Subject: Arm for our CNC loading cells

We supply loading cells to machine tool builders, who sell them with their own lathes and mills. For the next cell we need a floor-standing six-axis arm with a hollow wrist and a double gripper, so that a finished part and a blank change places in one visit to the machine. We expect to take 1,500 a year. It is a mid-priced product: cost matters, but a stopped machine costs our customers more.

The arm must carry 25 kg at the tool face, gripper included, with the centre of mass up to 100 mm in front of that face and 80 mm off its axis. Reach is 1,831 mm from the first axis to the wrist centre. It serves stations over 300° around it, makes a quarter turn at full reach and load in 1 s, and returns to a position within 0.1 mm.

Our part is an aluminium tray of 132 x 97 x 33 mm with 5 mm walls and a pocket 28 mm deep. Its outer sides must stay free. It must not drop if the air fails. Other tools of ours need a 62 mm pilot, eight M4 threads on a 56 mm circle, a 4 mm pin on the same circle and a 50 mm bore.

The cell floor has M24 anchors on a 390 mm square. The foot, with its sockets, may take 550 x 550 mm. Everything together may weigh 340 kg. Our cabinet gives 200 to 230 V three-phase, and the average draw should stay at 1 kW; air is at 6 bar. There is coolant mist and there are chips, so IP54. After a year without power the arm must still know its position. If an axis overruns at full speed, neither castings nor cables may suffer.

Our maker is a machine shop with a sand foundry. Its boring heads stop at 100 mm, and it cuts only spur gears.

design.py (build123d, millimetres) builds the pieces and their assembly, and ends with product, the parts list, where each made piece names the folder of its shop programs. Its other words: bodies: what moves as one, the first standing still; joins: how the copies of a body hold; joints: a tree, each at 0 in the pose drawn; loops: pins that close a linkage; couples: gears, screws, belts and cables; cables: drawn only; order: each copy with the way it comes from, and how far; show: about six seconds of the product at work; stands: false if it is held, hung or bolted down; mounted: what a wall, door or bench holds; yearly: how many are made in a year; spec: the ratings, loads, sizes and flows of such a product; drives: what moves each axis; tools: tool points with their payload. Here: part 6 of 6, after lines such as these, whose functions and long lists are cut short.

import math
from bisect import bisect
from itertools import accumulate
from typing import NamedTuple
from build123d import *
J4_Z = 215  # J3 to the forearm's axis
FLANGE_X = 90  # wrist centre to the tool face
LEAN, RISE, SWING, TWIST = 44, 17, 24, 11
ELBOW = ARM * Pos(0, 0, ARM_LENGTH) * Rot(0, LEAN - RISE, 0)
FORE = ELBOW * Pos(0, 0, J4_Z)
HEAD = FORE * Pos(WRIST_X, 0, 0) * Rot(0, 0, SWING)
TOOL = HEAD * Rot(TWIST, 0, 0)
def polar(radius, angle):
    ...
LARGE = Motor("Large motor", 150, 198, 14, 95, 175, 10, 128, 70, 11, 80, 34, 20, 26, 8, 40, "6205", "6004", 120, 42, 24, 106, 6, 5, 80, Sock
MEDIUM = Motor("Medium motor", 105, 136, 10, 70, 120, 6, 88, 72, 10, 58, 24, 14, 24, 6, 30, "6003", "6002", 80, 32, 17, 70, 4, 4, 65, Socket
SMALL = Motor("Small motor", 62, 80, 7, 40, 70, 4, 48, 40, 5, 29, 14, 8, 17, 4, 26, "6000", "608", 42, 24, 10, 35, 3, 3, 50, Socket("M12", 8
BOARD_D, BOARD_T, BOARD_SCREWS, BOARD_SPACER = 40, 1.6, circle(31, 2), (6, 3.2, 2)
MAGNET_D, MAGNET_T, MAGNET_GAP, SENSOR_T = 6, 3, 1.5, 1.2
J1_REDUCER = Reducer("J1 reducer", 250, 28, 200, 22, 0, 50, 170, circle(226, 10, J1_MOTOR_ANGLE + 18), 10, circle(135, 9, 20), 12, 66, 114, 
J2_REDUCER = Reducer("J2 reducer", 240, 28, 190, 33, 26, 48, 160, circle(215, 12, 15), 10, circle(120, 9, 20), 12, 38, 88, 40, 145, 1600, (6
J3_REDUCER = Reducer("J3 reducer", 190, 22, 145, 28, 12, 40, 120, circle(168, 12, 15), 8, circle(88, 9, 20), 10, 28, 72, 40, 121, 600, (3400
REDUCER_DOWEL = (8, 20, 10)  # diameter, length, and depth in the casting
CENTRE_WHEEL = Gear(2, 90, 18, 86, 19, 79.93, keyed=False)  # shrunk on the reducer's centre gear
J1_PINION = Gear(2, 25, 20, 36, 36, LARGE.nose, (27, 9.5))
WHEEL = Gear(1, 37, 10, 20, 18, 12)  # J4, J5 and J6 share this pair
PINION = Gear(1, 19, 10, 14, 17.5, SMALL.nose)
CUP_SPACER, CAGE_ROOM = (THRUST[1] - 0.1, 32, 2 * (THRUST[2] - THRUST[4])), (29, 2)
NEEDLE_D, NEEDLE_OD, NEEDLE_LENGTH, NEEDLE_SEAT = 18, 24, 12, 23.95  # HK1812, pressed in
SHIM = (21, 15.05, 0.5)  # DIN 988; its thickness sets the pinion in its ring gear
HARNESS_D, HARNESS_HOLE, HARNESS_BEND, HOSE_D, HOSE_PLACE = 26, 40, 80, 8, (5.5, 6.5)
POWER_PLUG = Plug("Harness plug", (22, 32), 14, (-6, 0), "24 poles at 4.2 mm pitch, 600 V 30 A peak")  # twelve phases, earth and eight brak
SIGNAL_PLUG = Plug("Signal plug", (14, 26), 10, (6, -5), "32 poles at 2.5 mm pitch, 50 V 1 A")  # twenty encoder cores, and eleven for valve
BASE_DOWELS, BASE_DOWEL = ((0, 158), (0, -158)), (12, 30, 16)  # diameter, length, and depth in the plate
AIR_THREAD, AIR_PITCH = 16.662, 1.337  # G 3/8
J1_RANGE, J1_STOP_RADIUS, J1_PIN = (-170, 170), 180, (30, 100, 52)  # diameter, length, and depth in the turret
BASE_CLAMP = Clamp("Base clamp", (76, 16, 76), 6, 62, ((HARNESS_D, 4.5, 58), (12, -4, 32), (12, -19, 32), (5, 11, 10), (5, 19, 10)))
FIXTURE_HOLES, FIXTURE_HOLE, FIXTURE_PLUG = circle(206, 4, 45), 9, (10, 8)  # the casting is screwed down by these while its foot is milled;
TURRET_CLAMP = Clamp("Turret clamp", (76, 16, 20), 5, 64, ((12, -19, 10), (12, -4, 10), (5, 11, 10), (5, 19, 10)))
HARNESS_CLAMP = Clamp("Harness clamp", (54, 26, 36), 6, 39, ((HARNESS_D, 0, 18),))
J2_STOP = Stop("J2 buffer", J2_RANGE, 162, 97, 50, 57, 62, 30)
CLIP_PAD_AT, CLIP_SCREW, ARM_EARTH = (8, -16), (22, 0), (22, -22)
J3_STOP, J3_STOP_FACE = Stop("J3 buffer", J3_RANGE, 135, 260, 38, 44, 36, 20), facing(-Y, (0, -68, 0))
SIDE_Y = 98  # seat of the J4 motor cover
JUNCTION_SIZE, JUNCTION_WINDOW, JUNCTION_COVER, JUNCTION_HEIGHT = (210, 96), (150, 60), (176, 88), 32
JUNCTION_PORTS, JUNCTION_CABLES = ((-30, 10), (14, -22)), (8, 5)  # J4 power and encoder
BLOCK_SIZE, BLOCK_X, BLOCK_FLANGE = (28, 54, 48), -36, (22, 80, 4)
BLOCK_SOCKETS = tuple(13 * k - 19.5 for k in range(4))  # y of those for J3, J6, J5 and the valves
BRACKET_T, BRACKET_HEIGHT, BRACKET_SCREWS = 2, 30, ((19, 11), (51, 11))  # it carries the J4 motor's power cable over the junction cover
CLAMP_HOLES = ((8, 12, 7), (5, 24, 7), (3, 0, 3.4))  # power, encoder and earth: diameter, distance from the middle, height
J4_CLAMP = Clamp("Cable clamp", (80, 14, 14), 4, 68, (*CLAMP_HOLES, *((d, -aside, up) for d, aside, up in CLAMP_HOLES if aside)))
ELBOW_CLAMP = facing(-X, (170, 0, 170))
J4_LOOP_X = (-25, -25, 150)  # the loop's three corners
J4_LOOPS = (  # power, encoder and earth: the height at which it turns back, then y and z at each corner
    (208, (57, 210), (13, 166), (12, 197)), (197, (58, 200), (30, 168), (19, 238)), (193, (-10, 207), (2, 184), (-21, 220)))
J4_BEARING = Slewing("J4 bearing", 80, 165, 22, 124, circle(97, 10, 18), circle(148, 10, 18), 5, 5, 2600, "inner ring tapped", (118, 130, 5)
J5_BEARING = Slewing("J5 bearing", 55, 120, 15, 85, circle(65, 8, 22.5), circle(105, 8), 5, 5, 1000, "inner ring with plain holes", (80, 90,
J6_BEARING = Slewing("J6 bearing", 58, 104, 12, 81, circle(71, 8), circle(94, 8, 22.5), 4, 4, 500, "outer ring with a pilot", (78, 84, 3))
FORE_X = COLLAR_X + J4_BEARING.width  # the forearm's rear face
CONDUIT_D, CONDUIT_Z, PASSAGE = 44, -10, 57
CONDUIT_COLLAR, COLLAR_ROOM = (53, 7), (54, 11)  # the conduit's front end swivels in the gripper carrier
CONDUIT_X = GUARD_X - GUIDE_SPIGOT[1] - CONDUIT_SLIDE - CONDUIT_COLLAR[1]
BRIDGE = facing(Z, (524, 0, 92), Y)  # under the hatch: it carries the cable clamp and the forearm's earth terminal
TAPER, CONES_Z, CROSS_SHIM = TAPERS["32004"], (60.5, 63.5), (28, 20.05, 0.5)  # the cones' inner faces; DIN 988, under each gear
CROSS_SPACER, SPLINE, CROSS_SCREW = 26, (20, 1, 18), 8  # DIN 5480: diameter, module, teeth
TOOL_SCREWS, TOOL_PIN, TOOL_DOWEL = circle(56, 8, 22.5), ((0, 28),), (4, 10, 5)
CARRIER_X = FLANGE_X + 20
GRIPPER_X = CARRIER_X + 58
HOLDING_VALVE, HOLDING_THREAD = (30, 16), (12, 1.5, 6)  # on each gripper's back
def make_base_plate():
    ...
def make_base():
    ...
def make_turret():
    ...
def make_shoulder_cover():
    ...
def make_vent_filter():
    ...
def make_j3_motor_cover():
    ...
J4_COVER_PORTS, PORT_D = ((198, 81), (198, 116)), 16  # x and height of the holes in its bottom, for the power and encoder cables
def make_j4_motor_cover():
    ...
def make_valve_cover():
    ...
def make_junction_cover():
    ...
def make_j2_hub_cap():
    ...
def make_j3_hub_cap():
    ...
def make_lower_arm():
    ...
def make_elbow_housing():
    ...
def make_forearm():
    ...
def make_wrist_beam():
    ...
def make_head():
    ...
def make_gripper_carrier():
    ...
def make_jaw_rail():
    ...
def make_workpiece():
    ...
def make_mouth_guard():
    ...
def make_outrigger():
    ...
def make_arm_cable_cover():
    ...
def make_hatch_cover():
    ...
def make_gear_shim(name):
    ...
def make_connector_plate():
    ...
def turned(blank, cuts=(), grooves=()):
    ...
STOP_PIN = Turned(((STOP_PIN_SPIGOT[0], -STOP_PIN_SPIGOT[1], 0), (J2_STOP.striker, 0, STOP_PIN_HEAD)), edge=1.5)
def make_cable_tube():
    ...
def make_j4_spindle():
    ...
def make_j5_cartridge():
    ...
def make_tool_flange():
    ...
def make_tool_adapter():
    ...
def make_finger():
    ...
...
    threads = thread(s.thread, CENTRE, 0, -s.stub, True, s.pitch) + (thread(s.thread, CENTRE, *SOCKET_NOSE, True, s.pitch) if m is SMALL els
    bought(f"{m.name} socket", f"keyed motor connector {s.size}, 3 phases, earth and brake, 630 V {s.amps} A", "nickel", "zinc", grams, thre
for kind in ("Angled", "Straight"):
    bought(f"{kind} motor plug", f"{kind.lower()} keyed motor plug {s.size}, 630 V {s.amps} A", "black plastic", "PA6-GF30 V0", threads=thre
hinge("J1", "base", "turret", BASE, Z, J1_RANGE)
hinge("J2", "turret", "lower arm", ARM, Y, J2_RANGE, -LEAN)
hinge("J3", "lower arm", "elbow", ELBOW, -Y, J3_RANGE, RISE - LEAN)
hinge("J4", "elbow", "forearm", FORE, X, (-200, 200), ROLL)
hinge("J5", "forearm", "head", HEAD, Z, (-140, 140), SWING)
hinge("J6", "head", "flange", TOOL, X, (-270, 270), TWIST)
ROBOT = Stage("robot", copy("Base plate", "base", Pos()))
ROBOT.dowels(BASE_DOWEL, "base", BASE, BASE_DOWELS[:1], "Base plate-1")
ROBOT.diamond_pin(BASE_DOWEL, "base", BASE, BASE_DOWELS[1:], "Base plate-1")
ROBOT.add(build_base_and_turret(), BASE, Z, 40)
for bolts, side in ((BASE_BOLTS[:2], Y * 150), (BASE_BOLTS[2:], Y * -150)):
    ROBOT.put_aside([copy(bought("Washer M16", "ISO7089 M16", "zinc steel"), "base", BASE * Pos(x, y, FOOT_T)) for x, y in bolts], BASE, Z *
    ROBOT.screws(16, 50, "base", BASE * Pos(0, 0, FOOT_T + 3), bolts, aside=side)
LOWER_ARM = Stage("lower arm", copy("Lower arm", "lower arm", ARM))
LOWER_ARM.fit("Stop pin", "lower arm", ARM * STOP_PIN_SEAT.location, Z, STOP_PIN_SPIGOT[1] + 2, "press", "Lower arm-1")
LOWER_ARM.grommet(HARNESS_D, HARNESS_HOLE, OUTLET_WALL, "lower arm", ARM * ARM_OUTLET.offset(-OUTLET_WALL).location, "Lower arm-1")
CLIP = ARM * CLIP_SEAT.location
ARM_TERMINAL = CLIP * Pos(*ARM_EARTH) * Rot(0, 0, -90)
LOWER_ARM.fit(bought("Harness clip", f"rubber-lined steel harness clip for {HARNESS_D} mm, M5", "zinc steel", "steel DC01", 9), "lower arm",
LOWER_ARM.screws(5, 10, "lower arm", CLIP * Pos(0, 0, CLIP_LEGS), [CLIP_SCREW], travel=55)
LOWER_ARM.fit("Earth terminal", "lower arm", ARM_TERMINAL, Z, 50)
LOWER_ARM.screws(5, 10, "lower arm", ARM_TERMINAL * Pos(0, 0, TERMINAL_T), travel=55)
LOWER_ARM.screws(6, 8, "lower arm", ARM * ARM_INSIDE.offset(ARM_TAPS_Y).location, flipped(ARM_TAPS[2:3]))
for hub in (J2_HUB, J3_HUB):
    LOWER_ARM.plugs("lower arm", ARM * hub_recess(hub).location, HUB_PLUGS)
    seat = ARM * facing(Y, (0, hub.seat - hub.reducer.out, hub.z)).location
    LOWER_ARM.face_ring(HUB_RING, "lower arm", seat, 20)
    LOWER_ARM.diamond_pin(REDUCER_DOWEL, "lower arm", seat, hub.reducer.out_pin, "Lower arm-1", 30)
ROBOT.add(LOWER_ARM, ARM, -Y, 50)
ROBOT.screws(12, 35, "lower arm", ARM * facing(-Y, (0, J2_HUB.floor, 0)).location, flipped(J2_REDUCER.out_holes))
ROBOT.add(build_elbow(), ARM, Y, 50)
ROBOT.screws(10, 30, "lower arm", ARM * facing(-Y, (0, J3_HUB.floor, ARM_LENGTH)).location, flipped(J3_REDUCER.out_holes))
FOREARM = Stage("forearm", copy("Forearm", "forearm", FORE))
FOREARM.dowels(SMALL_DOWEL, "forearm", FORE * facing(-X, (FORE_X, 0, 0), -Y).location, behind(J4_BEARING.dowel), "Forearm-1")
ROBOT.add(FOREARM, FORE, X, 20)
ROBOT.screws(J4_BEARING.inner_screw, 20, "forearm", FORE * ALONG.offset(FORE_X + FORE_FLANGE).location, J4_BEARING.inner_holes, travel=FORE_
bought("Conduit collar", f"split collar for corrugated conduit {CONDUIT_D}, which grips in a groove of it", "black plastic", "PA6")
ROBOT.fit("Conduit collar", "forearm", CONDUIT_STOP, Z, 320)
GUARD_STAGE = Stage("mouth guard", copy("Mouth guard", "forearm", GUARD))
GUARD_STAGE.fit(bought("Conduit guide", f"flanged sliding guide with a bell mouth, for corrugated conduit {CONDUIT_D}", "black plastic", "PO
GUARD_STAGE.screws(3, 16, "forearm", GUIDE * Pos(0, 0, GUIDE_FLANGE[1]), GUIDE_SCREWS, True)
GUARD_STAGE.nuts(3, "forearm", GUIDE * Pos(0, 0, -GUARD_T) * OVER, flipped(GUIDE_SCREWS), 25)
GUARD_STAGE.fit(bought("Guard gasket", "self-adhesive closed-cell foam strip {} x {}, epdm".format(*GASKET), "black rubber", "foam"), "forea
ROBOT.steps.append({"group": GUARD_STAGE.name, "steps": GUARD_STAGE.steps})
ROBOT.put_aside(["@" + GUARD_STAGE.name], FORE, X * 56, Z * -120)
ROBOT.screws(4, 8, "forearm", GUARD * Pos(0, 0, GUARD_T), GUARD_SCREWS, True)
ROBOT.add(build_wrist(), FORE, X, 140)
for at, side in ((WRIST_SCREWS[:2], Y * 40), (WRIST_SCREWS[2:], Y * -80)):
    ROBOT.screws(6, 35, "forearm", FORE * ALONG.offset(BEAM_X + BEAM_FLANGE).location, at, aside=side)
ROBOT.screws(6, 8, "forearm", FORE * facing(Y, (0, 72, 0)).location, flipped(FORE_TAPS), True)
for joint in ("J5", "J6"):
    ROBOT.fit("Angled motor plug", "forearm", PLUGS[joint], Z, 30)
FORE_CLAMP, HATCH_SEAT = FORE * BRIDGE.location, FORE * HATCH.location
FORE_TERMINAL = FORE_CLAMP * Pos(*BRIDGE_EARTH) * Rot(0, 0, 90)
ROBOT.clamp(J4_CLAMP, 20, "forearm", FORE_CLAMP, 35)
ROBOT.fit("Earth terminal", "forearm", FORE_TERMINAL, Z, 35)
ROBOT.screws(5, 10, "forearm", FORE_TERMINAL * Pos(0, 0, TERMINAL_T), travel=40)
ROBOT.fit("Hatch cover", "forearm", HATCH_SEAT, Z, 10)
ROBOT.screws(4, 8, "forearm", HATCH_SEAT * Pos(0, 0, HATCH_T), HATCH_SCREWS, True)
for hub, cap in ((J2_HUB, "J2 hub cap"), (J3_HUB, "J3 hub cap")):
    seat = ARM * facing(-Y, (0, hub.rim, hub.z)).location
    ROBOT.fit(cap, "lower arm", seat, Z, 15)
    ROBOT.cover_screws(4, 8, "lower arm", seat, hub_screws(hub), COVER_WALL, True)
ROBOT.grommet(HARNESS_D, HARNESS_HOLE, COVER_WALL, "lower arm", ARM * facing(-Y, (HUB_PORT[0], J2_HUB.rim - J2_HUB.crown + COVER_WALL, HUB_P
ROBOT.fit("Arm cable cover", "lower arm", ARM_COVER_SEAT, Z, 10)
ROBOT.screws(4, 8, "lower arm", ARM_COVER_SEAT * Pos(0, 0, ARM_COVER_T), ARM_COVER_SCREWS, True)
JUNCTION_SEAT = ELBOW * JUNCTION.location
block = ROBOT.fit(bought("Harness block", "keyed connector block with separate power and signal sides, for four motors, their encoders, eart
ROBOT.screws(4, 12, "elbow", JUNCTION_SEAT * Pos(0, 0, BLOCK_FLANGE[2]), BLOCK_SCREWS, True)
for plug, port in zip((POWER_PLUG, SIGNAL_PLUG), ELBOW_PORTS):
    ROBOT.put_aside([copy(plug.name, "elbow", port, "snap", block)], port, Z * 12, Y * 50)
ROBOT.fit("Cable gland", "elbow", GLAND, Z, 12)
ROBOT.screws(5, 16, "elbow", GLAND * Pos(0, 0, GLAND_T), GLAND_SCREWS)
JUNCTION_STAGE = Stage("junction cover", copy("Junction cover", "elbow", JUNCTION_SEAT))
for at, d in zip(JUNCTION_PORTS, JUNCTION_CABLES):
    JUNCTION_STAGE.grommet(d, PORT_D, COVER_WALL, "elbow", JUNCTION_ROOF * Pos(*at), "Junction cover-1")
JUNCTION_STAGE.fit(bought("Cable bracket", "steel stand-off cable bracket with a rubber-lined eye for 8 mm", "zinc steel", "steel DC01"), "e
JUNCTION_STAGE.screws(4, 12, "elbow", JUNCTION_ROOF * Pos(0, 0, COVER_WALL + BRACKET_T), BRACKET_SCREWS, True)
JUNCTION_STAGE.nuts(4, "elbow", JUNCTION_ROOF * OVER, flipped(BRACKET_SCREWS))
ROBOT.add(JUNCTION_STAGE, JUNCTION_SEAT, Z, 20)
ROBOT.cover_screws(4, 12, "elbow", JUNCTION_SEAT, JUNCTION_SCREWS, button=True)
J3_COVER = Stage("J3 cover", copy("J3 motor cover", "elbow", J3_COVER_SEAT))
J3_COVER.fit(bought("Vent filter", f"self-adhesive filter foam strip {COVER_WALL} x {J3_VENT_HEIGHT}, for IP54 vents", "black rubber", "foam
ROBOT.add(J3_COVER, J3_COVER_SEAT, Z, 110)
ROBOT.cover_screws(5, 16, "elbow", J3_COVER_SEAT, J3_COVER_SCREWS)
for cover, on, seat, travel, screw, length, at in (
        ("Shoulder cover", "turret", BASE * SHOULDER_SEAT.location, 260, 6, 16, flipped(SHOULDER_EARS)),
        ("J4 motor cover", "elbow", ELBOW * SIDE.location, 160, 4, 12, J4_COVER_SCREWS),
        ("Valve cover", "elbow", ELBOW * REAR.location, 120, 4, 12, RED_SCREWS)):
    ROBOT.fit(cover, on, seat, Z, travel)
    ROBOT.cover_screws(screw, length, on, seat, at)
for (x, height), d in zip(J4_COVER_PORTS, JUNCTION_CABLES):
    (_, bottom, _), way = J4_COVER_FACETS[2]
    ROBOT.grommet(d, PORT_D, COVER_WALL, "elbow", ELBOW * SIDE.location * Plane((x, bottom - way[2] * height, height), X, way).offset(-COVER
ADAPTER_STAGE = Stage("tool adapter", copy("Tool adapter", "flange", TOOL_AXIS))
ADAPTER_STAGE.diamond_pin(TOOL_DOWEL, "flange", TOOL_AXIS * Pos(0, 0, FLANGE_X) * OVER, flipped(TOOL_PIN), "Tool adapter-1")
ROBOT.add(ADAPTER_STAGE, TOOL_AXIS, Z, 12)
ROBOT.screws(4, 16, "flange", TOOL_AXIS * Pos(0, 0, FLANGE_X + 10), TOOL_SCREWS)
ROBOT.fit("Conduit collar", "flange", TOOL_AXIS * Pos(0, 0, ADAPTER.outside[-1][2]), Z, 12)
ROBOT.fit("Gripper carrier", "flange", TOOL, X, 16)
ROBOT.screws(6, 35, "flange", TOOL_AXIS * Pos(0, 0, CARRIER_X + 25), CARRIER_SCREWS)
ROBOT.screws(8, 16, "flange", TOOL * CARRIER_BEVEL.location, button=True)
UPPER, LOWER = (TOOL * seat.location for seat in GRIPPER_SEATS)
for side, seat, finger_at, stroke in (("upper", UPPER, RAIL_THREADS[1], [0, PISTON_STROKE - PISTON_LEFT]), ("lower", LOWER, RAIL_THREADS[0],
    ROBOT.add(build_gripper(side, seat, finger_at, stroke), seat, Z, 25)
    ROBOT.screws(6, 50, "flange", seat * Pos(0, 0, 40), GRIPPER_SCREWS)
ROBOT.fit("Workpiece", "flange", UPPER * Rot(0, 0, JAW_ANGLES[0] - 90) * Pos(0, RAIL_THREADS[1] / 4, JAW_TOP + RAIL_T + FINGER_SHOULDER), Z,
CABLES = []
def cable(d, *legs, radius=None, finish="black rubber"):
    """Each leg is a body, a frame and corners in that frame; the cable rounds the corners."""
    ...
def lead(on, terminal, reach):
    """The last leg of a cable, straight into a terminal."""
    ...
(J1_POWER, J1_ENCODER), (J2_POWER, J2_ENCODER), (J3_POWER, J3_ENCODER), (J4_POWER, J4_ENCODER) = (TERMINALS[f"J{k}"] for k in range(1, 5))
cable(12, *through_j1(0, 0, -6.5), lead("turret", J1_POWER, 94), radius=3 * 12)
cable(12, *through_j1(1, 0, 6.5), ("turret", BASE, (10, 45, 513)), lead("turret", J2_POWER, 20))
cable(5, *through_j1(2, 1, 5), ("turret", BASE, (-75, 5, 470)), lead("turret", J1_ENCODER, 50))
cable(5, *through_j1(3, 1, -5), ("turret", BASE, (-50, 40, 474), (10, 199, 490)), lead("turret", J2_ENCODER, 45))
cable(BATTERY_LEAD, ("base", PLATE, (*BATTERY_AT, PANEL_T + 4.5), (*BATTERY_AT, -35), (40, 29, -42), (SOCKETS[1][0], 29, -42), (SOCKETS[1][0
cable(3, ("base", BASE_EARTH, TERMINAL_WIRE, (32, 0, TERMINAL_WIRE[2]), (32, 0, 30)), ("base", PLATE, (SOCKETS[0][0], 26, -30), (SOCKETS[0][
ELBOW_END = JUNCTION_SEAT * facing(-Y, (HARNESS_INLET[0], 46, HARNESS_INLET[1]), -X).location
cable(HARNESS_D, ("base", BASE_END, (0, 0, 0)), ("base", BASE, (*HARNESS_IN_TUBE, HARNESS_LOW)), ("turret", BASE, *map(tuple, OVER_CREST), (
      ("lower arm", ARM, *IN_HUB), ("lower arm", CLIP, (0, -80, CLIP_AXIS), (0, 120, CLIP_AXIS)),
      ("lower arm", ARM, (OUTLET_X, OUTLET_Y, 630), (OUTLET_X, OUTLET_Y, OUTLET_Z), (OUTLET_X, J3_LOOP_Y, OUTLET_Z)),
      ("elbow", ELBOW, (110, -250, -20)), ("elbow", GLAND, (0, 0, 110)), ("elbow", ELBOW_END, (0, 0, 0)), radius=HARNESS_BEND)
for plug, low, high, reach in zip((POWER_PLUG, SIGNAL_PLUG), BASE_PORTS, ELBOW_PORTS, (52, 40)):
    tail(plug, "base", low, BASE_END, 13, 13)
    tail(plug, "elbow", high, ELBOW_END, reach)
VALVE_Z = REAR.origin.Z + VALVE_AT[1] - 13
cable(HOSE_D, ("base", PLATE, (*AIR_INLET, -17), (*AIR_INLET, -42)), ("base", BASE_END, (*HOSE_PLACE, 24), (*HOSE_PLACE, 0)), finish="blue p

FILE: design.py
cable(HOSE_D, ("elbow", ELBOW_END, (*HOSE_PLACE, 0), (*HOSE_PLACE, 32)), ("elbow", ELBOW, (145, -44, 176), (145, -44, 215), (107, -22, 243), (107, -22, VALVE_Z)), finish="blue plastic")
# The lower arm's earth core leaves the harness at the clip.
EARTH_X, EARTH_Z = polar(HARNESS_D / 2 + 1.6, 35)
cable(3, ("lower arm", ARM_TERMINAL, TERMINAL_WIRE, (40, 0, TERMINAL_WIRE[2])), ("lower arm", CLIP, (EARTH_X, ARM_EARTH[1] - 40, CLIP_AXIS + EARTH_Z), (EARTH_X, -CLIP_WIDTH / 2, CLIP_AXIS + EARTH_Z)), finish="green rubber")

BLOCK_Z = 3 - BLOCK_SIZE[2]


def from_block(socket, x, depth):
    return "elbow", JUNCTION_SEAT, (BLOCK_X + x, BLOCK_SOCKETS[socket], BLOCK_Z), (BLOCK_X + x, BLOCK_SOCKETS[socket], BLOCK_Z - depth)


def j4_loop(aside, up, rise, *turns):
    """Up through the elbow's clamp, back under the valve cover, and forward again."""
    x, side = ELBOW_CLAMP.origin.X - up, math.copysign(1, aside)
    return "elbow", ELBOW, (x, aside, ELBOW_CLAMP.origin.Z - 22), (x, aside, rise), *((reach, side * y, z) for reach, (y, z) in zip(J4_LOOP_X, turns))


def through_j4(aside, up, loop, across, high):
    """From clamp to clamp: aside and up is the cable's hole in them, across and high its place in the J4 bore. It then passes round the conduit's collar."""
    return (j4_loop(aside, up, *loop), ("elbow", ELBOW, (215, across, J4_Z + high)),
            ("forearm", FORE, (FORE_X + 10, across, high), (CONDUIT_X + 4, across + math.copysign(23, across), high + 16), (480, aside, BRIDGE.origin.Z + up)))


cable(10, from_block(0, -5, 27), ("elbow", ELBOW, (56, 36, 15)), lead("elbow", J3_POWER, 8))
cable(5, from_block(0, 7, 42), ("elbow", ELBOW, (42, 20, 45), (42, 170, 45)), lead("elbow", J3_ENCODER, 28))
(POWER_X, POWER_Y), (ENCODER_X, ENCODER_Y) = JUNCTION_PORTS
(POWER_HOLE, ENCODER_HOLE) = ((x, SIDE_Y + height) for x, height in J4_COVER_PORTS)
POWER_Z = JUNCTION_HEIGHT + BRACKET_HEIGHT
cable(8, ("elbow", JUNCTION_SEAT, (POWER_X, POWER_Y, BLOCK_FLANGE[2]), (POWER_X, POWER_Y, POWER_Z), (88, POWER_Y, POWER_Z)), ("elbow", ELBOW, (*POWER_HOLE, 17)), lead("elbow", J4_POWER, 9))
cable(5, ("elbow", JUNCTION_SEAT, (BLOCK_X + BLOCK_SIZE[0] / 2, ENCODER_Y, -4), (ENCODER_X, ENCODER_Y, -4), (ENCODER_X, ENCODER_Y, 56)), ("elbow", ELBOW, (*ENCODER_HOLE, 7)), lead("elbow", J4_ENCODER, 16))
for joint, socket, side in (("J5", 2, -1), ("J6", 1, 1)):
    for (d, aside, up), loop, terminal, x, (across, high), reach in zip(CLAMP_HOLES, J4_LOOPS, TERMINALS[joint], (7, -7), ((12, -8), (19, 6)), (22, 30)):
        cable(d, from_block(socket, x, 29 - x), *through_j4(aside * side, up, loop, across * side, high), ("forearm", FORE_CLAMP, (aside * side, -8, up), (aside * side, -30, up)), lead("forearm", terminal, reach))
EARTH_UP = CLAMP_HOLES[2][2]
cable(3, from_block(1, -1, 30), j4_loop(0, EARTH_UP, *J4_LOOPS[2]), ("elbow", ELBOW, (215, 0, J4_Z + 21)),
      ("forearm", FORE, (345, 0, 21), (480, 0, BRIDGE.origin.Z + EARTH_UP)), ("forearm", FORE_TERMINAL, TERMINAL_WIRE), finish="green rubber")
cable(6, from_block(3, 0, 16), ("elbow", ELBOW, (148, -28, 170), (45, 12, 190), (45, 12, VALVE_Z)))
# The conduit is of soft polyurethane, made to bend to twice its diameter. As J5 tilts it slides out through its guide, and the tool lines give that from a loop under the valve cover.
CONDUIT_REAR, CONDUIT_END, LINES_Z = CONDUIT_X - 3, CARRIER_X + COLLAR_ROOM[1] - 1, J4_Z + 6
cable(12, ("elbow", ELBOW, (107, 20, VALVE_Z), (107, 20, LINES_Z), (-62, 51, LINES_Z), (-62, -51, LINES_Z), (125, 0, LINES_Z), (200, 0, LINES_Z)),
      ("forearm", FORE, (FORE_X - 5, 0, 6), (CONDUIT_REAR - 10, 0, CONDUIT_Z), (CONDUIT_REAR, 0, CONDUIT_Z)), finish="blue plastic")
cable(CONDUIT_D, ("forearm", FORE, (CONDUIT_REAR, 0, CONDUIT_Z), (655, 0, CONDUIT_Z), (760, 0, -43)), ("head", HEAD, (-14, 0, 0), (CONDUIT_END, 0, 0)))
for seat, y in ((UPPER, 6), (LOWER, -6)):
    cable(8, ("flange", TOOL, (CONDUIT_END, y, 0), (GRIPPER_X - 14, y, 0)), ("flange", seat, (0, 0, -3 - HOLDING_VALVE[1])), finish="blue plastic")


def placed(piece, shape):
    return [place * shape for place in PLACES[piece]]


if __name__ == "__main__":
    assembly = Compound(children=[
        *placed("Base plate", make_base_plate()),  # Base plate
        *placed("Turret", make_turret()),  # Turret
        *placed("Centre wheel", make_gear(CENTRE_WHEEL)),  # Centre wheel
        *placed("Base", make_base()),  # Base
        *placed("Cable tube", make_cable_tube()),  # Cable tube
        *placed("Large motor housing", make_motor_housing(LARGE)),  # Large motor housing
        *placed("Large motor brake housing", make_brake_housing(LARGE)),  # Large motor brake housing
        *placed("Large motor shaft", make_motor_shaft(LARGE)),  # Large motor shaft
        *placed("Encoder board", make_encoder_board()),  # Encoder board
        *placed("Encoder cap", make_encoder_cap()),  # Encoder cap
        *placed("J1 pinion", make_gear(J1_PINION)),  # J1 pinion
        *placed("Connector plate", make_connector_plate()),  # Connector plate
        *placed("Outrigger", make_outrigger()),  # Outrigger
        *placed("Lower arm", make_lower_arm()),  # Lower arm
        *placed("Stop pin", turned(STOP_PIN)),  # Stop pin
        *placed("Elbow housing", make_elbow_housing()),  # Elbow housing
        *placed("J4 spindle", make_j4_spindle()),  # J4 spindle
        *placed("J4 gear shim", make_gear_shim("J4 gear shim")),  # J4 gear shim
        *placed("J4 gear case", make_j4_gear_case()),  # J4 gear case
        *placed("Bearing lock ring", make_bearing_lock_ring()),  # Bearing lock ring
        *placed("Spur wheel", make_gear(WHEEL)),  # Spur wheel
        *placed("J4 motor plate", make_j4_motor_plate()),  # J4 motor plate
        *placed("Small motor housing", make_motor_housing(SMALL)),  # Small motor housing
        *placed("Small motor brake housing", make_brake_housing(SMALL)),  # Small motor brake housing
        *placed("Small motor shaft", make_motor_shaft(SMALL)),  # Small motor shaft
        *placed("Spur pinion", make_gear(PINION)),  # Spur pinion
        *placed("Medium motor housing", make_motor_housing(MEDIUM)),  # Medium motor housing
        *placed("Medium motor brake housing", make_brake_housing(MEDIUM)),  # Medium motor brake housing
        *placed("Medium motor shaft", make_motor_shaft(MEDIUM)),  # Medium motor shaft
        *placed("Forearm", make_forearm()),  # Forearm
        *placed("Mouth guard", make_mouth_guard()),  # Mouth guard
        *placed("Wrist beam", make_wrist_beam()),  # Wrist beam
        *placed("J5 gear shim", make_gear_shim("J5 gear shim")),  # J5 gear shim
        *placed("J5 cartridge", make_j5_cartridge()),  # J5 cartridge
        *placed("Tool flange", make_tool_flange()),  # Tool flange
        *placed("Bevel wheel shim", make_gear_shim("Bevel wheel shim")),  # Bevel wheel shim
        *placed("Head", make_head()),  # Head
        *placed("Wrist motor plate", make_wrist_motor_plate()),  # Wrist motor plate
        *placed("Hatch cover", make_hatch_cover()),  # Hatch cover
        *placed("J2 hub cap", make_j2_hub_cap()),  # J2 hub cap
        *placed("J3 hub cap", make_j3_hub_cap()),  # J3 hub cap
        *placed("Arm cable cover", make_arm_cable_cover()),  # Arm cable cover
        *placed("Junction cover", make_junction_cover()),  # Junction cover
        *placed("Shoulder cover", make_shoulder_cover()),  # Shoulder cover
        *placed("J3 motor cover", make_j3_motor_cover()),  # J3 motor cover
        *placed("J4 motor cover", make_j4_motor_cover()),  # J4 motor cover
        *placed("Valve cover", make_valve_cover()),  # Valve cover
        *placed("Tool adapter", make_tool_adapter()),  # Tool adapter
        *placed("Gripper carrier", make_gripper_carrier()),  # Gripper carrier
        *placed("Jaw rail", make_jaw_rail()),  # Jaw rail
        *placed("Finger", make_finger()),  # Finger
        *placed("J1 stop pin", make_pin(*J1_PIN[:2])),  # J1 stop pin
        *placed("J1 reducer centre gear", make_centre_gear()),  # J1 reducer centre gear
        *placed("Centre gear wave spring", make_wave_spring("6816")),  # Centre gear wave spring
        *placed("J1 reducer case", make_reducer_case(J1_REDUCER)),  # J1 reducer case
        *placed("J1 reducer carrier", make_reducer_carrier(J1_REDUCER)),  # J1 reducer carrier
        *placed("J1 reducer crankshaft", make_crankshaft(J1_REDUCER)),  # J1 reducer crankshaft
        *placed("J1 reducer cycloid disc", make_cycloid_disc(J1_REDUCER)),  # J1 reducer cycloid disc
        *placed("J1 reducer main bearing", make_main_bearing(J1_REDUCER)),  # J1 reducer main bearing
        *placed("Hole plug", make_pin(*FIXTURE_PLUG)),  # Hole plug
        *placed("Grease plug", make_grease_plug()),  # Grease plug
        *placed("Eye bolt", make_eye_bolt()),  # Eye bolt
        *placed("Large motor rotor", make_rotor(LARGE)),  # Large motor rotor
        *placed("Large motor wave spring", make_wave_spring(LARGE.rear)),  # Large motor wave spring
        *placed("Large motor brake", make_brake_body(LARGE)),  # Large motor brake
        *placed("Large motor brake disc", make_brake_disc(LARGE)),  # Large motor brake disc
        *placed("Large motor socket", make_motor_socket(LARGE.socket)),  # Large motor socket
        *placed("Large motor stator", make_stator_stack(LARGE)),  # Large motor stator
        *placed("Large motor winding", make_stator_winding(LARGE)),  # Large motor winding
        *placed("Magnet holder", make_magnet_holder()),  # Magnet holder
        *placed("Encoder magnet", make_pin(MAGNET_D, MAGNET_T)),  # Encoder magnet
        *placed("Board spacer", make_ring(*BOARD_SPACER)),  # Board spacer
        *placed("Encoder socket", make_encoder_socket()),  # Encoder socket
        *placed("J2 reducer case", make_reducer_case(J2_REDUCER)),  # J2 reducer case
        *placed("J2 reducer carrier", make_reducer_carrier(J2_REDUCER)),  # J2 reducer carrier
        *placed("J2 reducer crankshaft", make_crankshaft(J2_REDUCER)),  # J2 reducer crankshaft
        *placed("J2 reducer cycloid disc", make_cycloid_disc(J2_REDUCER)),  # J2 reducer cycloid disc
        *placed("J2 reducer main bearing", make_main_bearing(J2_REDUCER)),  # J2 reducer main bearing
        *placed("J2 reducer input gear", make_input_gear(J2_REDUCER, LARGE)),  # J2 reducer input gear
        *placed("Base socket", make_base_socket(POWER_PLUG)),  # Base socket
        *placed("Harness socket", make_base_socket(SIGNAL_PLUG)),  # Harness socket
        *placed("Harness plug", make_plug(POWER_PLUG)),  # Harness plug
        *placed("Signal plug", make_plug(SIGNAL_PLUG)),  # Signal plug
        *placed("Base clamp", make_clamp(BASE_CLAMP)),  # Base clamp
        *placed("Turret clamp", make_clamp(TURRET_CLAMP)),  # Turret clamp
        *placed("Harness clamp", make_clamp(HARNESS_CLAMP)),  # Harness clamp
        *placed("Cable boot", make_cable_boot()),  # Cable boot
        *placed("Air inlet", make_air_inlet()),  # Air inlet
        *placed("Air inlet nut", make_nut(22, AIR_THREAD, 5)),  # Air inlet nut
        *placed("Earth terminal", make_earth_terminal()),  # Earth terminal
        *placed("Battery box", make_battery_box()),  # Battery box
        *placed("Cell", make_pin(CELL_D, CELL_LENGTH)),  # Cell
        *placed("Battery lid", make_battery_lid()),  # Battery lid
        *placed("J2 buffer", make_buffer(J2_STOP)),  # J2 buffer
        *placed("Harness clip", make_harness_clip()),  # Harness clip
        *placed("J4 bearing outer ring", make_slewing_ring(J4_BEARING, outer=True)),  # J4 bearing outer ring
        *placed("J4 bearing inner ring", make_slewing_ring(J4_BEARING, outer=False)),  # J4 bearing inner ring
        *placed("J4 bearing seal", make_shaft_seal(*J4_BEARING.seal)),  # J4 bearing seal
        *placed("J4 ring gear", make_j4_ring_gear()),  # J4 ring gear
        *placed("J4 hypoid pinion", make_hypoid_pinion("J4")),  # J4 hypoid pinion
        *placed("Shim ring", make_ring(*SHIM)),  # Shim ring
        *placed("Cup spacer", make_ring(*CUP_SPACER)),  # Cup spacer
        *placed("Pinion nut", make_pinion_nut()),  # Pinion nut
        *placed("Needle bearing", make_ring(NEEDLE_OD, NEEDLE_D, NEEDLE_LENGTH)),  # Needle bearing
        *placed("Small motor rotor", make_rotor(SMALL)),  # Small motor rotor
        *placed("Small motor wave spring", make_wave_spring(SMALL.rear)),  # Small motor wave spring
        *placed("Small motor brake", make_brake_body(SMALL)),  # Small motor brake
        *placed("Small motor brake disc", make_brake_disc(SMALL)),  # Small motor brake disc
        *placed("Small motor socket", make_small_motor_socket()),  # Small motor socket
        *placed("Small motor stator", make_stator_stack(SMALL)),  # Small motor stator
        *placed("Small motor winding", make_stator_winding(SMALL)),  # Small motor winding
        *placed("Straight motor plug", make_motor_plug(angled=False)),  # Straight motor plug
        *placed("J3 reducer case", make_reducer_case(J3_REDUCER)),  # J3 reducer case
        *placed("J3 reducer carrier", make_reducer_carrier(J3_REDUCER)),  # J3 reducer carrier
        *placed("J3 reducer crankshaft", make_crankshaft(J3_REDUCER)),  # J3 reducer crankshaft
        *placed("J3 reducer cycloid disc", make_cycloid_disc(J3_REDUCER)),  # J3 reducer cycloid disc
        *placed("J3 reducer main bearing", make_main_bearing(J3_REDUCER)),  # J3 reducer main bearing
        *placed("Medium motor rotor", make_rotor(MEDIUM)),  # Medium motor rotor
        *placed("Medium motor wave spring", make_wave_spring(MEDIUM.rear)),  # Medium motor wave spring
        *placed("Medium motor brake", make_brake_body(MEDIUM)),  # Medium motor brake
        *placed("Medium motor brake disc", make_brake_disc(MEDIUM)),  # Medium motor brake disc
        *placed("Medium motor socket", make_motor_socket(MEDIUM.socket)),  # Medium motor socket
        *placed("Medium motor stator", make_stator_stack(MEDIUM)),  # Medium motor stator
        *placed("Medium motor winding", make_stator_winding(MEDIUM)),  # Medium motor winding
        *placed("J3 reducer input gear", make_input_gear(J3_REDUCER, MEDIUM)),  # J3 reducer input gear
        *placed("J3 buffer", make_buffer(J3_STOP)),  # J3 buffer
        *placed("Cable clamp", make_clamp(J4_CLAMP)),  # Cable clamp
        *placed("Valve block", make_valve_block()),  # Valve block
        *placed("Guard gasket", make_guard_gasket()),  # Guard gasket
        *placed("Vent filter", make_vent_filter()),  # Vent filter
        *placed("Conduit guide", make_conduit_guide()),  # Conduit guide
        *placed("J5 ring gear", make_j5_ring_gear()),  # J5 ring gear
        *placed("J5 bearing outer ring", make_slewing_ring(J5_BEARING, outer=True)),  # J5 bearing outer ring
        *placed("J5 bearing inner ring", make_slewing_ring(J5_BEARING, outer=False)),  # J5 bearing inner ring
        *placed("J5 bearing seal", make_shaft_seal(*J5_BEARING.seal)),  # J5 bearing seal
        *placed("Bevel pinion", make_bevel_pinion()),  # Bevel pinion
        *placed("Cone spacer", make_ring(CROSS_SPACER, CROSS_SHIM[1], CONES_Z[1] - CONES_Z[0])),  # Cone spacer
        *placed("Cross shaft shim", make_ring(*CROSS_SHIM)),  # Cross shaft shim

        *placed("J6 bearing outer ring", make_slewing_ring(J6_BEARING, outer=True)),  # J6 bearing outer ring
        *placed("J6 bearing inner ring", make_slewing_ring(J6_BEARING, outer=False)),  # J6 bearing inner ring
        *placed("J6 bearing seal", make_shaft_seal(*J6_BEARING.seal)),  # J6 bearing seal
        *placed("Bevel wheel", make_bevel_wheel()),  # Bevel wheel
        *placed("J6 ring gear", make_j6_ring_gear()),  # J6 ring gear
        *placed("Sealing cap", make_sealing_cap()),  # Sealing cap
        *placed("J6 hypoid pinion", make_hypoid_pinion("J6")),  # J6 hypoid pinion
        *placed("J5 hypoid pinion", make_hypoid_pinion("J5")),  # J5 hypoid pinion
        *placed("Angled motor plug", make_motor_plug(angled=True)),  # Angled motor plug
        *placed("Harness block", make_harness_block()),  # Harness block
        *placed("Cable bracket", make_cable_bracket()),  # Cable bracket
        *placed("Cable gland", make_cable_gland()),  # Cable gland
        *placed("Diamond pin 4x10", make_diamond_pin(*TOOL_DOWEL)),  # Diamond pin 4x10
        *placed("Conduit collar", make_ring(CONDUIT_COLLAR[0], CONDUIT_D, CONDUIT_COLLAR[1])),  # Conduit collar
        *placed("Gripper body", make_gripper_body()),  # Gripper body
        *placed("Gripper piston", make_gripper_piston()),  # Gripper piston
        *placed("Gripper jaw", make_gripper_jaw()),  # Gripper jaw
        *placed("Holding valve", make_holding_valve()),  # Holding valve
        *placed("Workpiece", make_workpiece()),  # Workpiece
        *placed("Bearing 608 inner ring", make_bearing_ring("608", outer=False)),  # Bearing 608 inner ring
        *placed("Bearing 608 outer ring", make_bearing_ring("608", outer=True)),  # Bearing 608 outer ring
        *placed("Bearing 6000 inner ring", make_bearing_ring("6000", outer=False)),  # Bearing 6000 inner ring
        *placed("Bearing 6000 outer ring", make_bearing_ring("6000", outer=True)),  # Bearing 6000 outer ring
        *placed("Bearing 6002 inner ring", make_bearing_ring("6002", outer=False)),  # Bearing 6002 inner ring
        *placed("Bearing 6002 outer ring", make_bearing_ring("6002", outer=True)),  # Bearing 6002 outer ring
        *placed("Bearing 6003 inner ring", make_bearing_ring("6003", outer=False)),  # Bearing 6003 inner ring
        *placed("Bearing 6003 outer ring", make_bearing_ring("6003", outer=True)),  # Bearing 6003 outer ring
        *placed("Bearing 6004 inner ring", make_bearing_ring("6004", outer=False)),  # Bearing 6004 inner ring
        *placed("Bearing 6004 outer ring", make_bearing_ring("6004", outer=True)),  # Bearing 6004 outer ring
        *placed("Bearing 6205 inner ring", make_bearing_ring("6205", outer=False)),  # Bearing 6205 inner ring
        *placed("Bearing 6205 outer ring", make_bearing_ring("6205", outer=True)),  # Bearing 6205 outer ring
        *placed("J1 reducer centre bearing inner ring", make_bearing_ring("6813", outer=False)),  # J1 reducer centre bearing inner ring
        *placed("J1 reducer centre bearing outer ring", make_bearing_ring("6813", outer=True)),  # J1 reducer centre bearing outer ring
        *placed("Bearing 6816 inner ring", make_bearing_ring("6816", outer=False)),  # Bearing 6816 inner ring
        *placed("Bearing 6816 outer ring", make_bearing_ring("6816", outer=True)),  # Bearing 6816 outer ring
        *placed("Bearing 30202 inner ring", make_taper_ring("30202", outer=False)),  # Bearing 30202 inner ring
        *placed("Bearing 30202 outer ring", make_taper_ring("30202", outer=True)),  # Bearing 30202 outer ring
        *placed("Bearing 32004 inner ring", make_taper_ring("32004", outer=False)),  # Bearing 32004 inner ring
        *placed("Bearing 32004 outer ring", make_taper_ring("32004", outer=True)),  # Bearing 32004 outer ring
        *placed("Button screw M3x6", make_button_screw(3, 6)),  # Button screw M3x6
        *placed("Button screw M3x8", make_button_screw(3, 8)),  # Button screw M3x8
        *placed("Button screw M3x16", make_button_screw(3, 16)),  # Button screw M3x16
        *placed("Button screw M4x8", make_button_screw(4, 8)),  # Button screw M4x8
        *placed("Button screw M4x10", make_button_screw(4, 10)),  # Button screw M4x10
        *placed("Button screw M4x12", make_button_screw(4, 12)),  # Button screw M4x12
        *placed("Button screw M5x12", make_button_screw(5, 12)),  # Button screw M5x12
        *placed("Button screw M6x8", make_button_screw(6, 8)),  # Button screw M6x8
        *placed("Button screw M8x16", make_button_screw(8, 16)),  # Button screw M8x16
        *placed("Dowel 5x16", make_pin(5, 16)),  # Dowel 5x16
        *placed("Dowel 5x20", make_pin(5, 20)),  # Dowel 5x20
        *placed("Diamond pin 8x20", make_diamond_pin(*REDUCER_DOWEL)),  # Diamond pin 8x20
        *placed("Diamond pin 12x30", make_diamond_pin(*BASE_DOWEL)),  # Diamond pin 12x30
        *placed("Dowel 12x30", make_pin(12, 30)),  # Dowel 12x30
        *placed("End washer M4", make_end_washer(4)),  # End washer M4
        *placed("End washer M8", make_end_washer(8)),  # End washer M8
        *placed("Grommet 3x8x4.76", make_grommet(3, 8, 4.76)),  # Grommet 3x8x4.76
        *placed("Grommet 5x16x3", make_grommet(5, 16, 3)),  # Grommet 5x16x3
        *placed("Grommet 8x16x3", make_grommet(8, 16, 3)),  # Grommet 8x16x3
        *placed("Grommet 26x40x3", make_grommet(26, 40, 3)),  # Grommet 26x40x3
        *placed("Grommet 26x40x6", make_grommet(26, 40, 6)),  # Grommet 26x40x6
        *placed("Key 2x2x10", make_key(2, 2, 10)),  # Key 2x2x10
        *placed("Key 3x3x10", make_key(3, 3, 10)),  # Key 3x3x10
        *placed("Key 4x4x10", make_key(4, 4, 10)),  # Key 4x4x10
        *placed("Key 5x5x16", make_key(5, 5, 16)),  # Key 5x5x16
        *placed("Key 6x6x20", make_key(6, 6, 20)),  # Key 6x6x20
        *placed("Key 8x7x20", make_key(8, 7, 20)),  # Key 8x7x20
        *placed("Nut M3", make_nut(5.5, 3, 2.4)),  # Nut M3
        *placed("Nut M4", make_nut(7, 4, 3.2)),  # Nut M4
        *placed("Nut M5", make_nut(8, 5, 4.7)),  # Nut M5
        *placed("O-ring 44x2", make_o_ring(44, 2)),  # O-ring 44x2
        *placed("O-ring 56x2", make_o_ring(56, 2)),  # O-ring 56x2
        *placed("O-ring 66x2", make_o_ring(66, 2)),  # O-ring 66x2
        *placed("O-ring 74x2", make_o_ring(74, 2)),  # O-ring 74x2
        *placed("O-ring 99x2", make_o_ring(99, 2)),  # O-ring 99x2
        *placed("O-ring 142x2", make_o_ring(142, 2)),  # O-ring 142x2
        *placed("O-ring 187x2", make_o_ring(187, 2)),  # O-ring 187x2
        *placed("O-ring 197x2", make_o_ring(197, 2)),  # O-ring 197x2
        *placed("Screw M3x30", make_screw(3, 30)),  # Screw M3x30
        *placed("Screw M3x50", make_screw(3, 50)),  # Screw M3x50
        *placed("Screw M4x8", make_screw(4, 8)),  # Screw M4x8
        *placed("Screw M4x12", make_screw(4, 12)),  # Screw M4x12
        *placed("Screw M4x14", make_screw(4, 14)),  # Screw M4x14
        *placed("Screw M4x16", make_screw(4, 16)),  # Screw M4x16
        *placed("Screw M4x20", make_screw(4, 20)),  # Screw M4x20
        *placed("Screw M4x30", make_screw(4, 30)),  # Screw M4x30
        *placed("Screw M4x40", make_screw(4, 40)),  # Screw M4x40
        *placed("Screw M4x65", make_screw(4, 65)),  # Screw M4x65
        *placed("Screw M5x10", make_screw(5, 10)),  # Screw M5x10
        *placed("Screw M5x12", make_screw(5, 12)),  # Screw M5x12
        *placed("Screw M5x16", make_screw(5, 16)),  # Screw M5x16
        *placed("Screw M5x20", make_screw(5, 20)),  # Screw M5x20
        *placed("Screw M5x25", make_screw(5, 25)),  # Screw M5x25
        *placed("Screw M5x30", make_screw(5, 30)),  # Screw M5x30
        *placed("Screw M5x65", make_screw(5, 65)),  # Screw M5x65
        *placed("Screw M5x80", make_screw(5, 80)),  # Screw M5x80
        *placed("Screw M6x8", make_screw(6, 8)),  # Screw M6x8
        *placed("Screw M6x16", make_screw(6, 16)),  # Screw M6x16
        *placed("Screw M6x20", make_screw(6, 20)),  # Screw M6x20
        *placed("Screw M6x25", make_screw(6, 25)),  # Screw M6x25
        *placed("Screw M6x35", make_screw(6, 35)),  # Screw M6x35
        *placed("Screw M6x45", make_screw(6, 45)),  # Screw M6x45
        *placed("Screw M6x50", make_screw(6, 50)),  # Screw M6x50
        *placed("Screw M6x55", make_screw(6, 55)),  # Screw M6x55
        *placed("Screw M6x90", make_screw(6, 90)),  # Screw M6x90
        *placed("Screw M8x16", make_screw(8, 16)),  # Screw M8x16
        *placed("Screw M8x20", make_screw(8, 20)),  # Screw M8x20
        *placed("Screw M8x25", make_screw(8, 25)),  # Screw M8x25
        *placed("Screw M8x30", make_screw(8, 30)),  # Screw M8x30
        *placed("Screw M10x25", make_screw(10, 25)),  # Screw M10x25
        *placed("Screw M10x30", make_screw(10, 30)),  # Screw M10x30
        *placed("Screw M10x35", make_screw(10, 35)),  # Screw M10x35
        *placed("Screw M12x35", make_screw(12, 35)),  # Screw M12x35
        *placed("Screw M16x50", make_screw(16, 50)),  # Screw M16x50
        *placed("Shaft seal 10x26x7", make_shaft_seal(10, 26, 7)),  # Shaft seal 10x26x7
        *placed("Shaft seal 17x30x7", make_shaft_seal(17, 30, 7)),  # Shaft seal 17x30x7
        *placed("Shaft seal 25x40x7", make_shaft_seal(25, 40, 7)),  # Shaft seal 25x40x7
        *placed("Shaft seal 55x63x5", make_shaft_seal(55, 63, 5)),  # Shaft seal 55x63x5
        *placed("Shaft seal 60x80x8", make_shaft_seal(60, 80, 8)),  # Shaft seal 60x80x8
        *placed("Shaft seal 70x90x10", make_shaft_seal(70, 90, 10)),  # Shaft seal 70x90x10
        *placed("Sleeve M4x3", make_sleeve(4, 3)),  # Sleeve M4x3
        *placed("Sleeve M4x5", make_sleeve(4, 5)),  # Sleeve M4x5
        *placed("Sleeve M5x5", make_sleeve(5, 5)),  # Sleeve M5x5
        *placed("Sleeve M6x5", make_sleeve(6, 5)),  # Sleeve M6x5
        *placed("Washer M16", make_ring(30, 17, 3)),  # Washer M16
    ])

product = {
    "name": "Six-axis hollow-wrist machine tending arm, 25 kg, 1,831 mm reach, with a double gripper",
    "yearly": 1500,
    "pieces": PIECES,
    "bodies": BODIES,
    "joins": JOINS,
    "joints": JOINTS,
    "couples": COUPLES,
    "loops": LOOPS,
    "drives": DRIVES,
    "tools": [{"on": "Tool flange-1", "at": point(TOOL, (FLANGE_X, 0, 0)), "payload_kg": 25}],
    "cables": CABLES,
    "order": ROBOT.steps,
    "show": [
        {"move": {"J1": 35, "J2": 50, "J3": 10, "J4": -90, "J5": -SWING, "J6": 90 - TWIST}, "seconds": 1.2},
        {"move": {"J2": 72, "J3": 12, "lower gripper": 8}, "seconds": 0.8},
        {"move": {"lower gripper": -2}, "seconds": 0.4},
        {"move": {"J1": -75, "J2": 40, "J3": 15, "J4": 0, "J5": 30, "J6": -TWIST}, "seconds": 1.3},
        {"move": {"J2": 70, "J3": 45, "J5": -50, "J6": -180}, "seconds": 1.2},
        {"move": {"J1": 0, "J2": 0, "J3": 0, "J4": 0, "J5": 0, "J6": 0, "lower gripper": 0}, "seconds": 1.3},
    ],
    "stands": False,
    "mounted": ["Base plate-1"],  # by four M24 floor anchors, which aren't drawn
    "spec": {"grams": 302000, "volts": 230, "watts": 1000, "ip": 54},
}
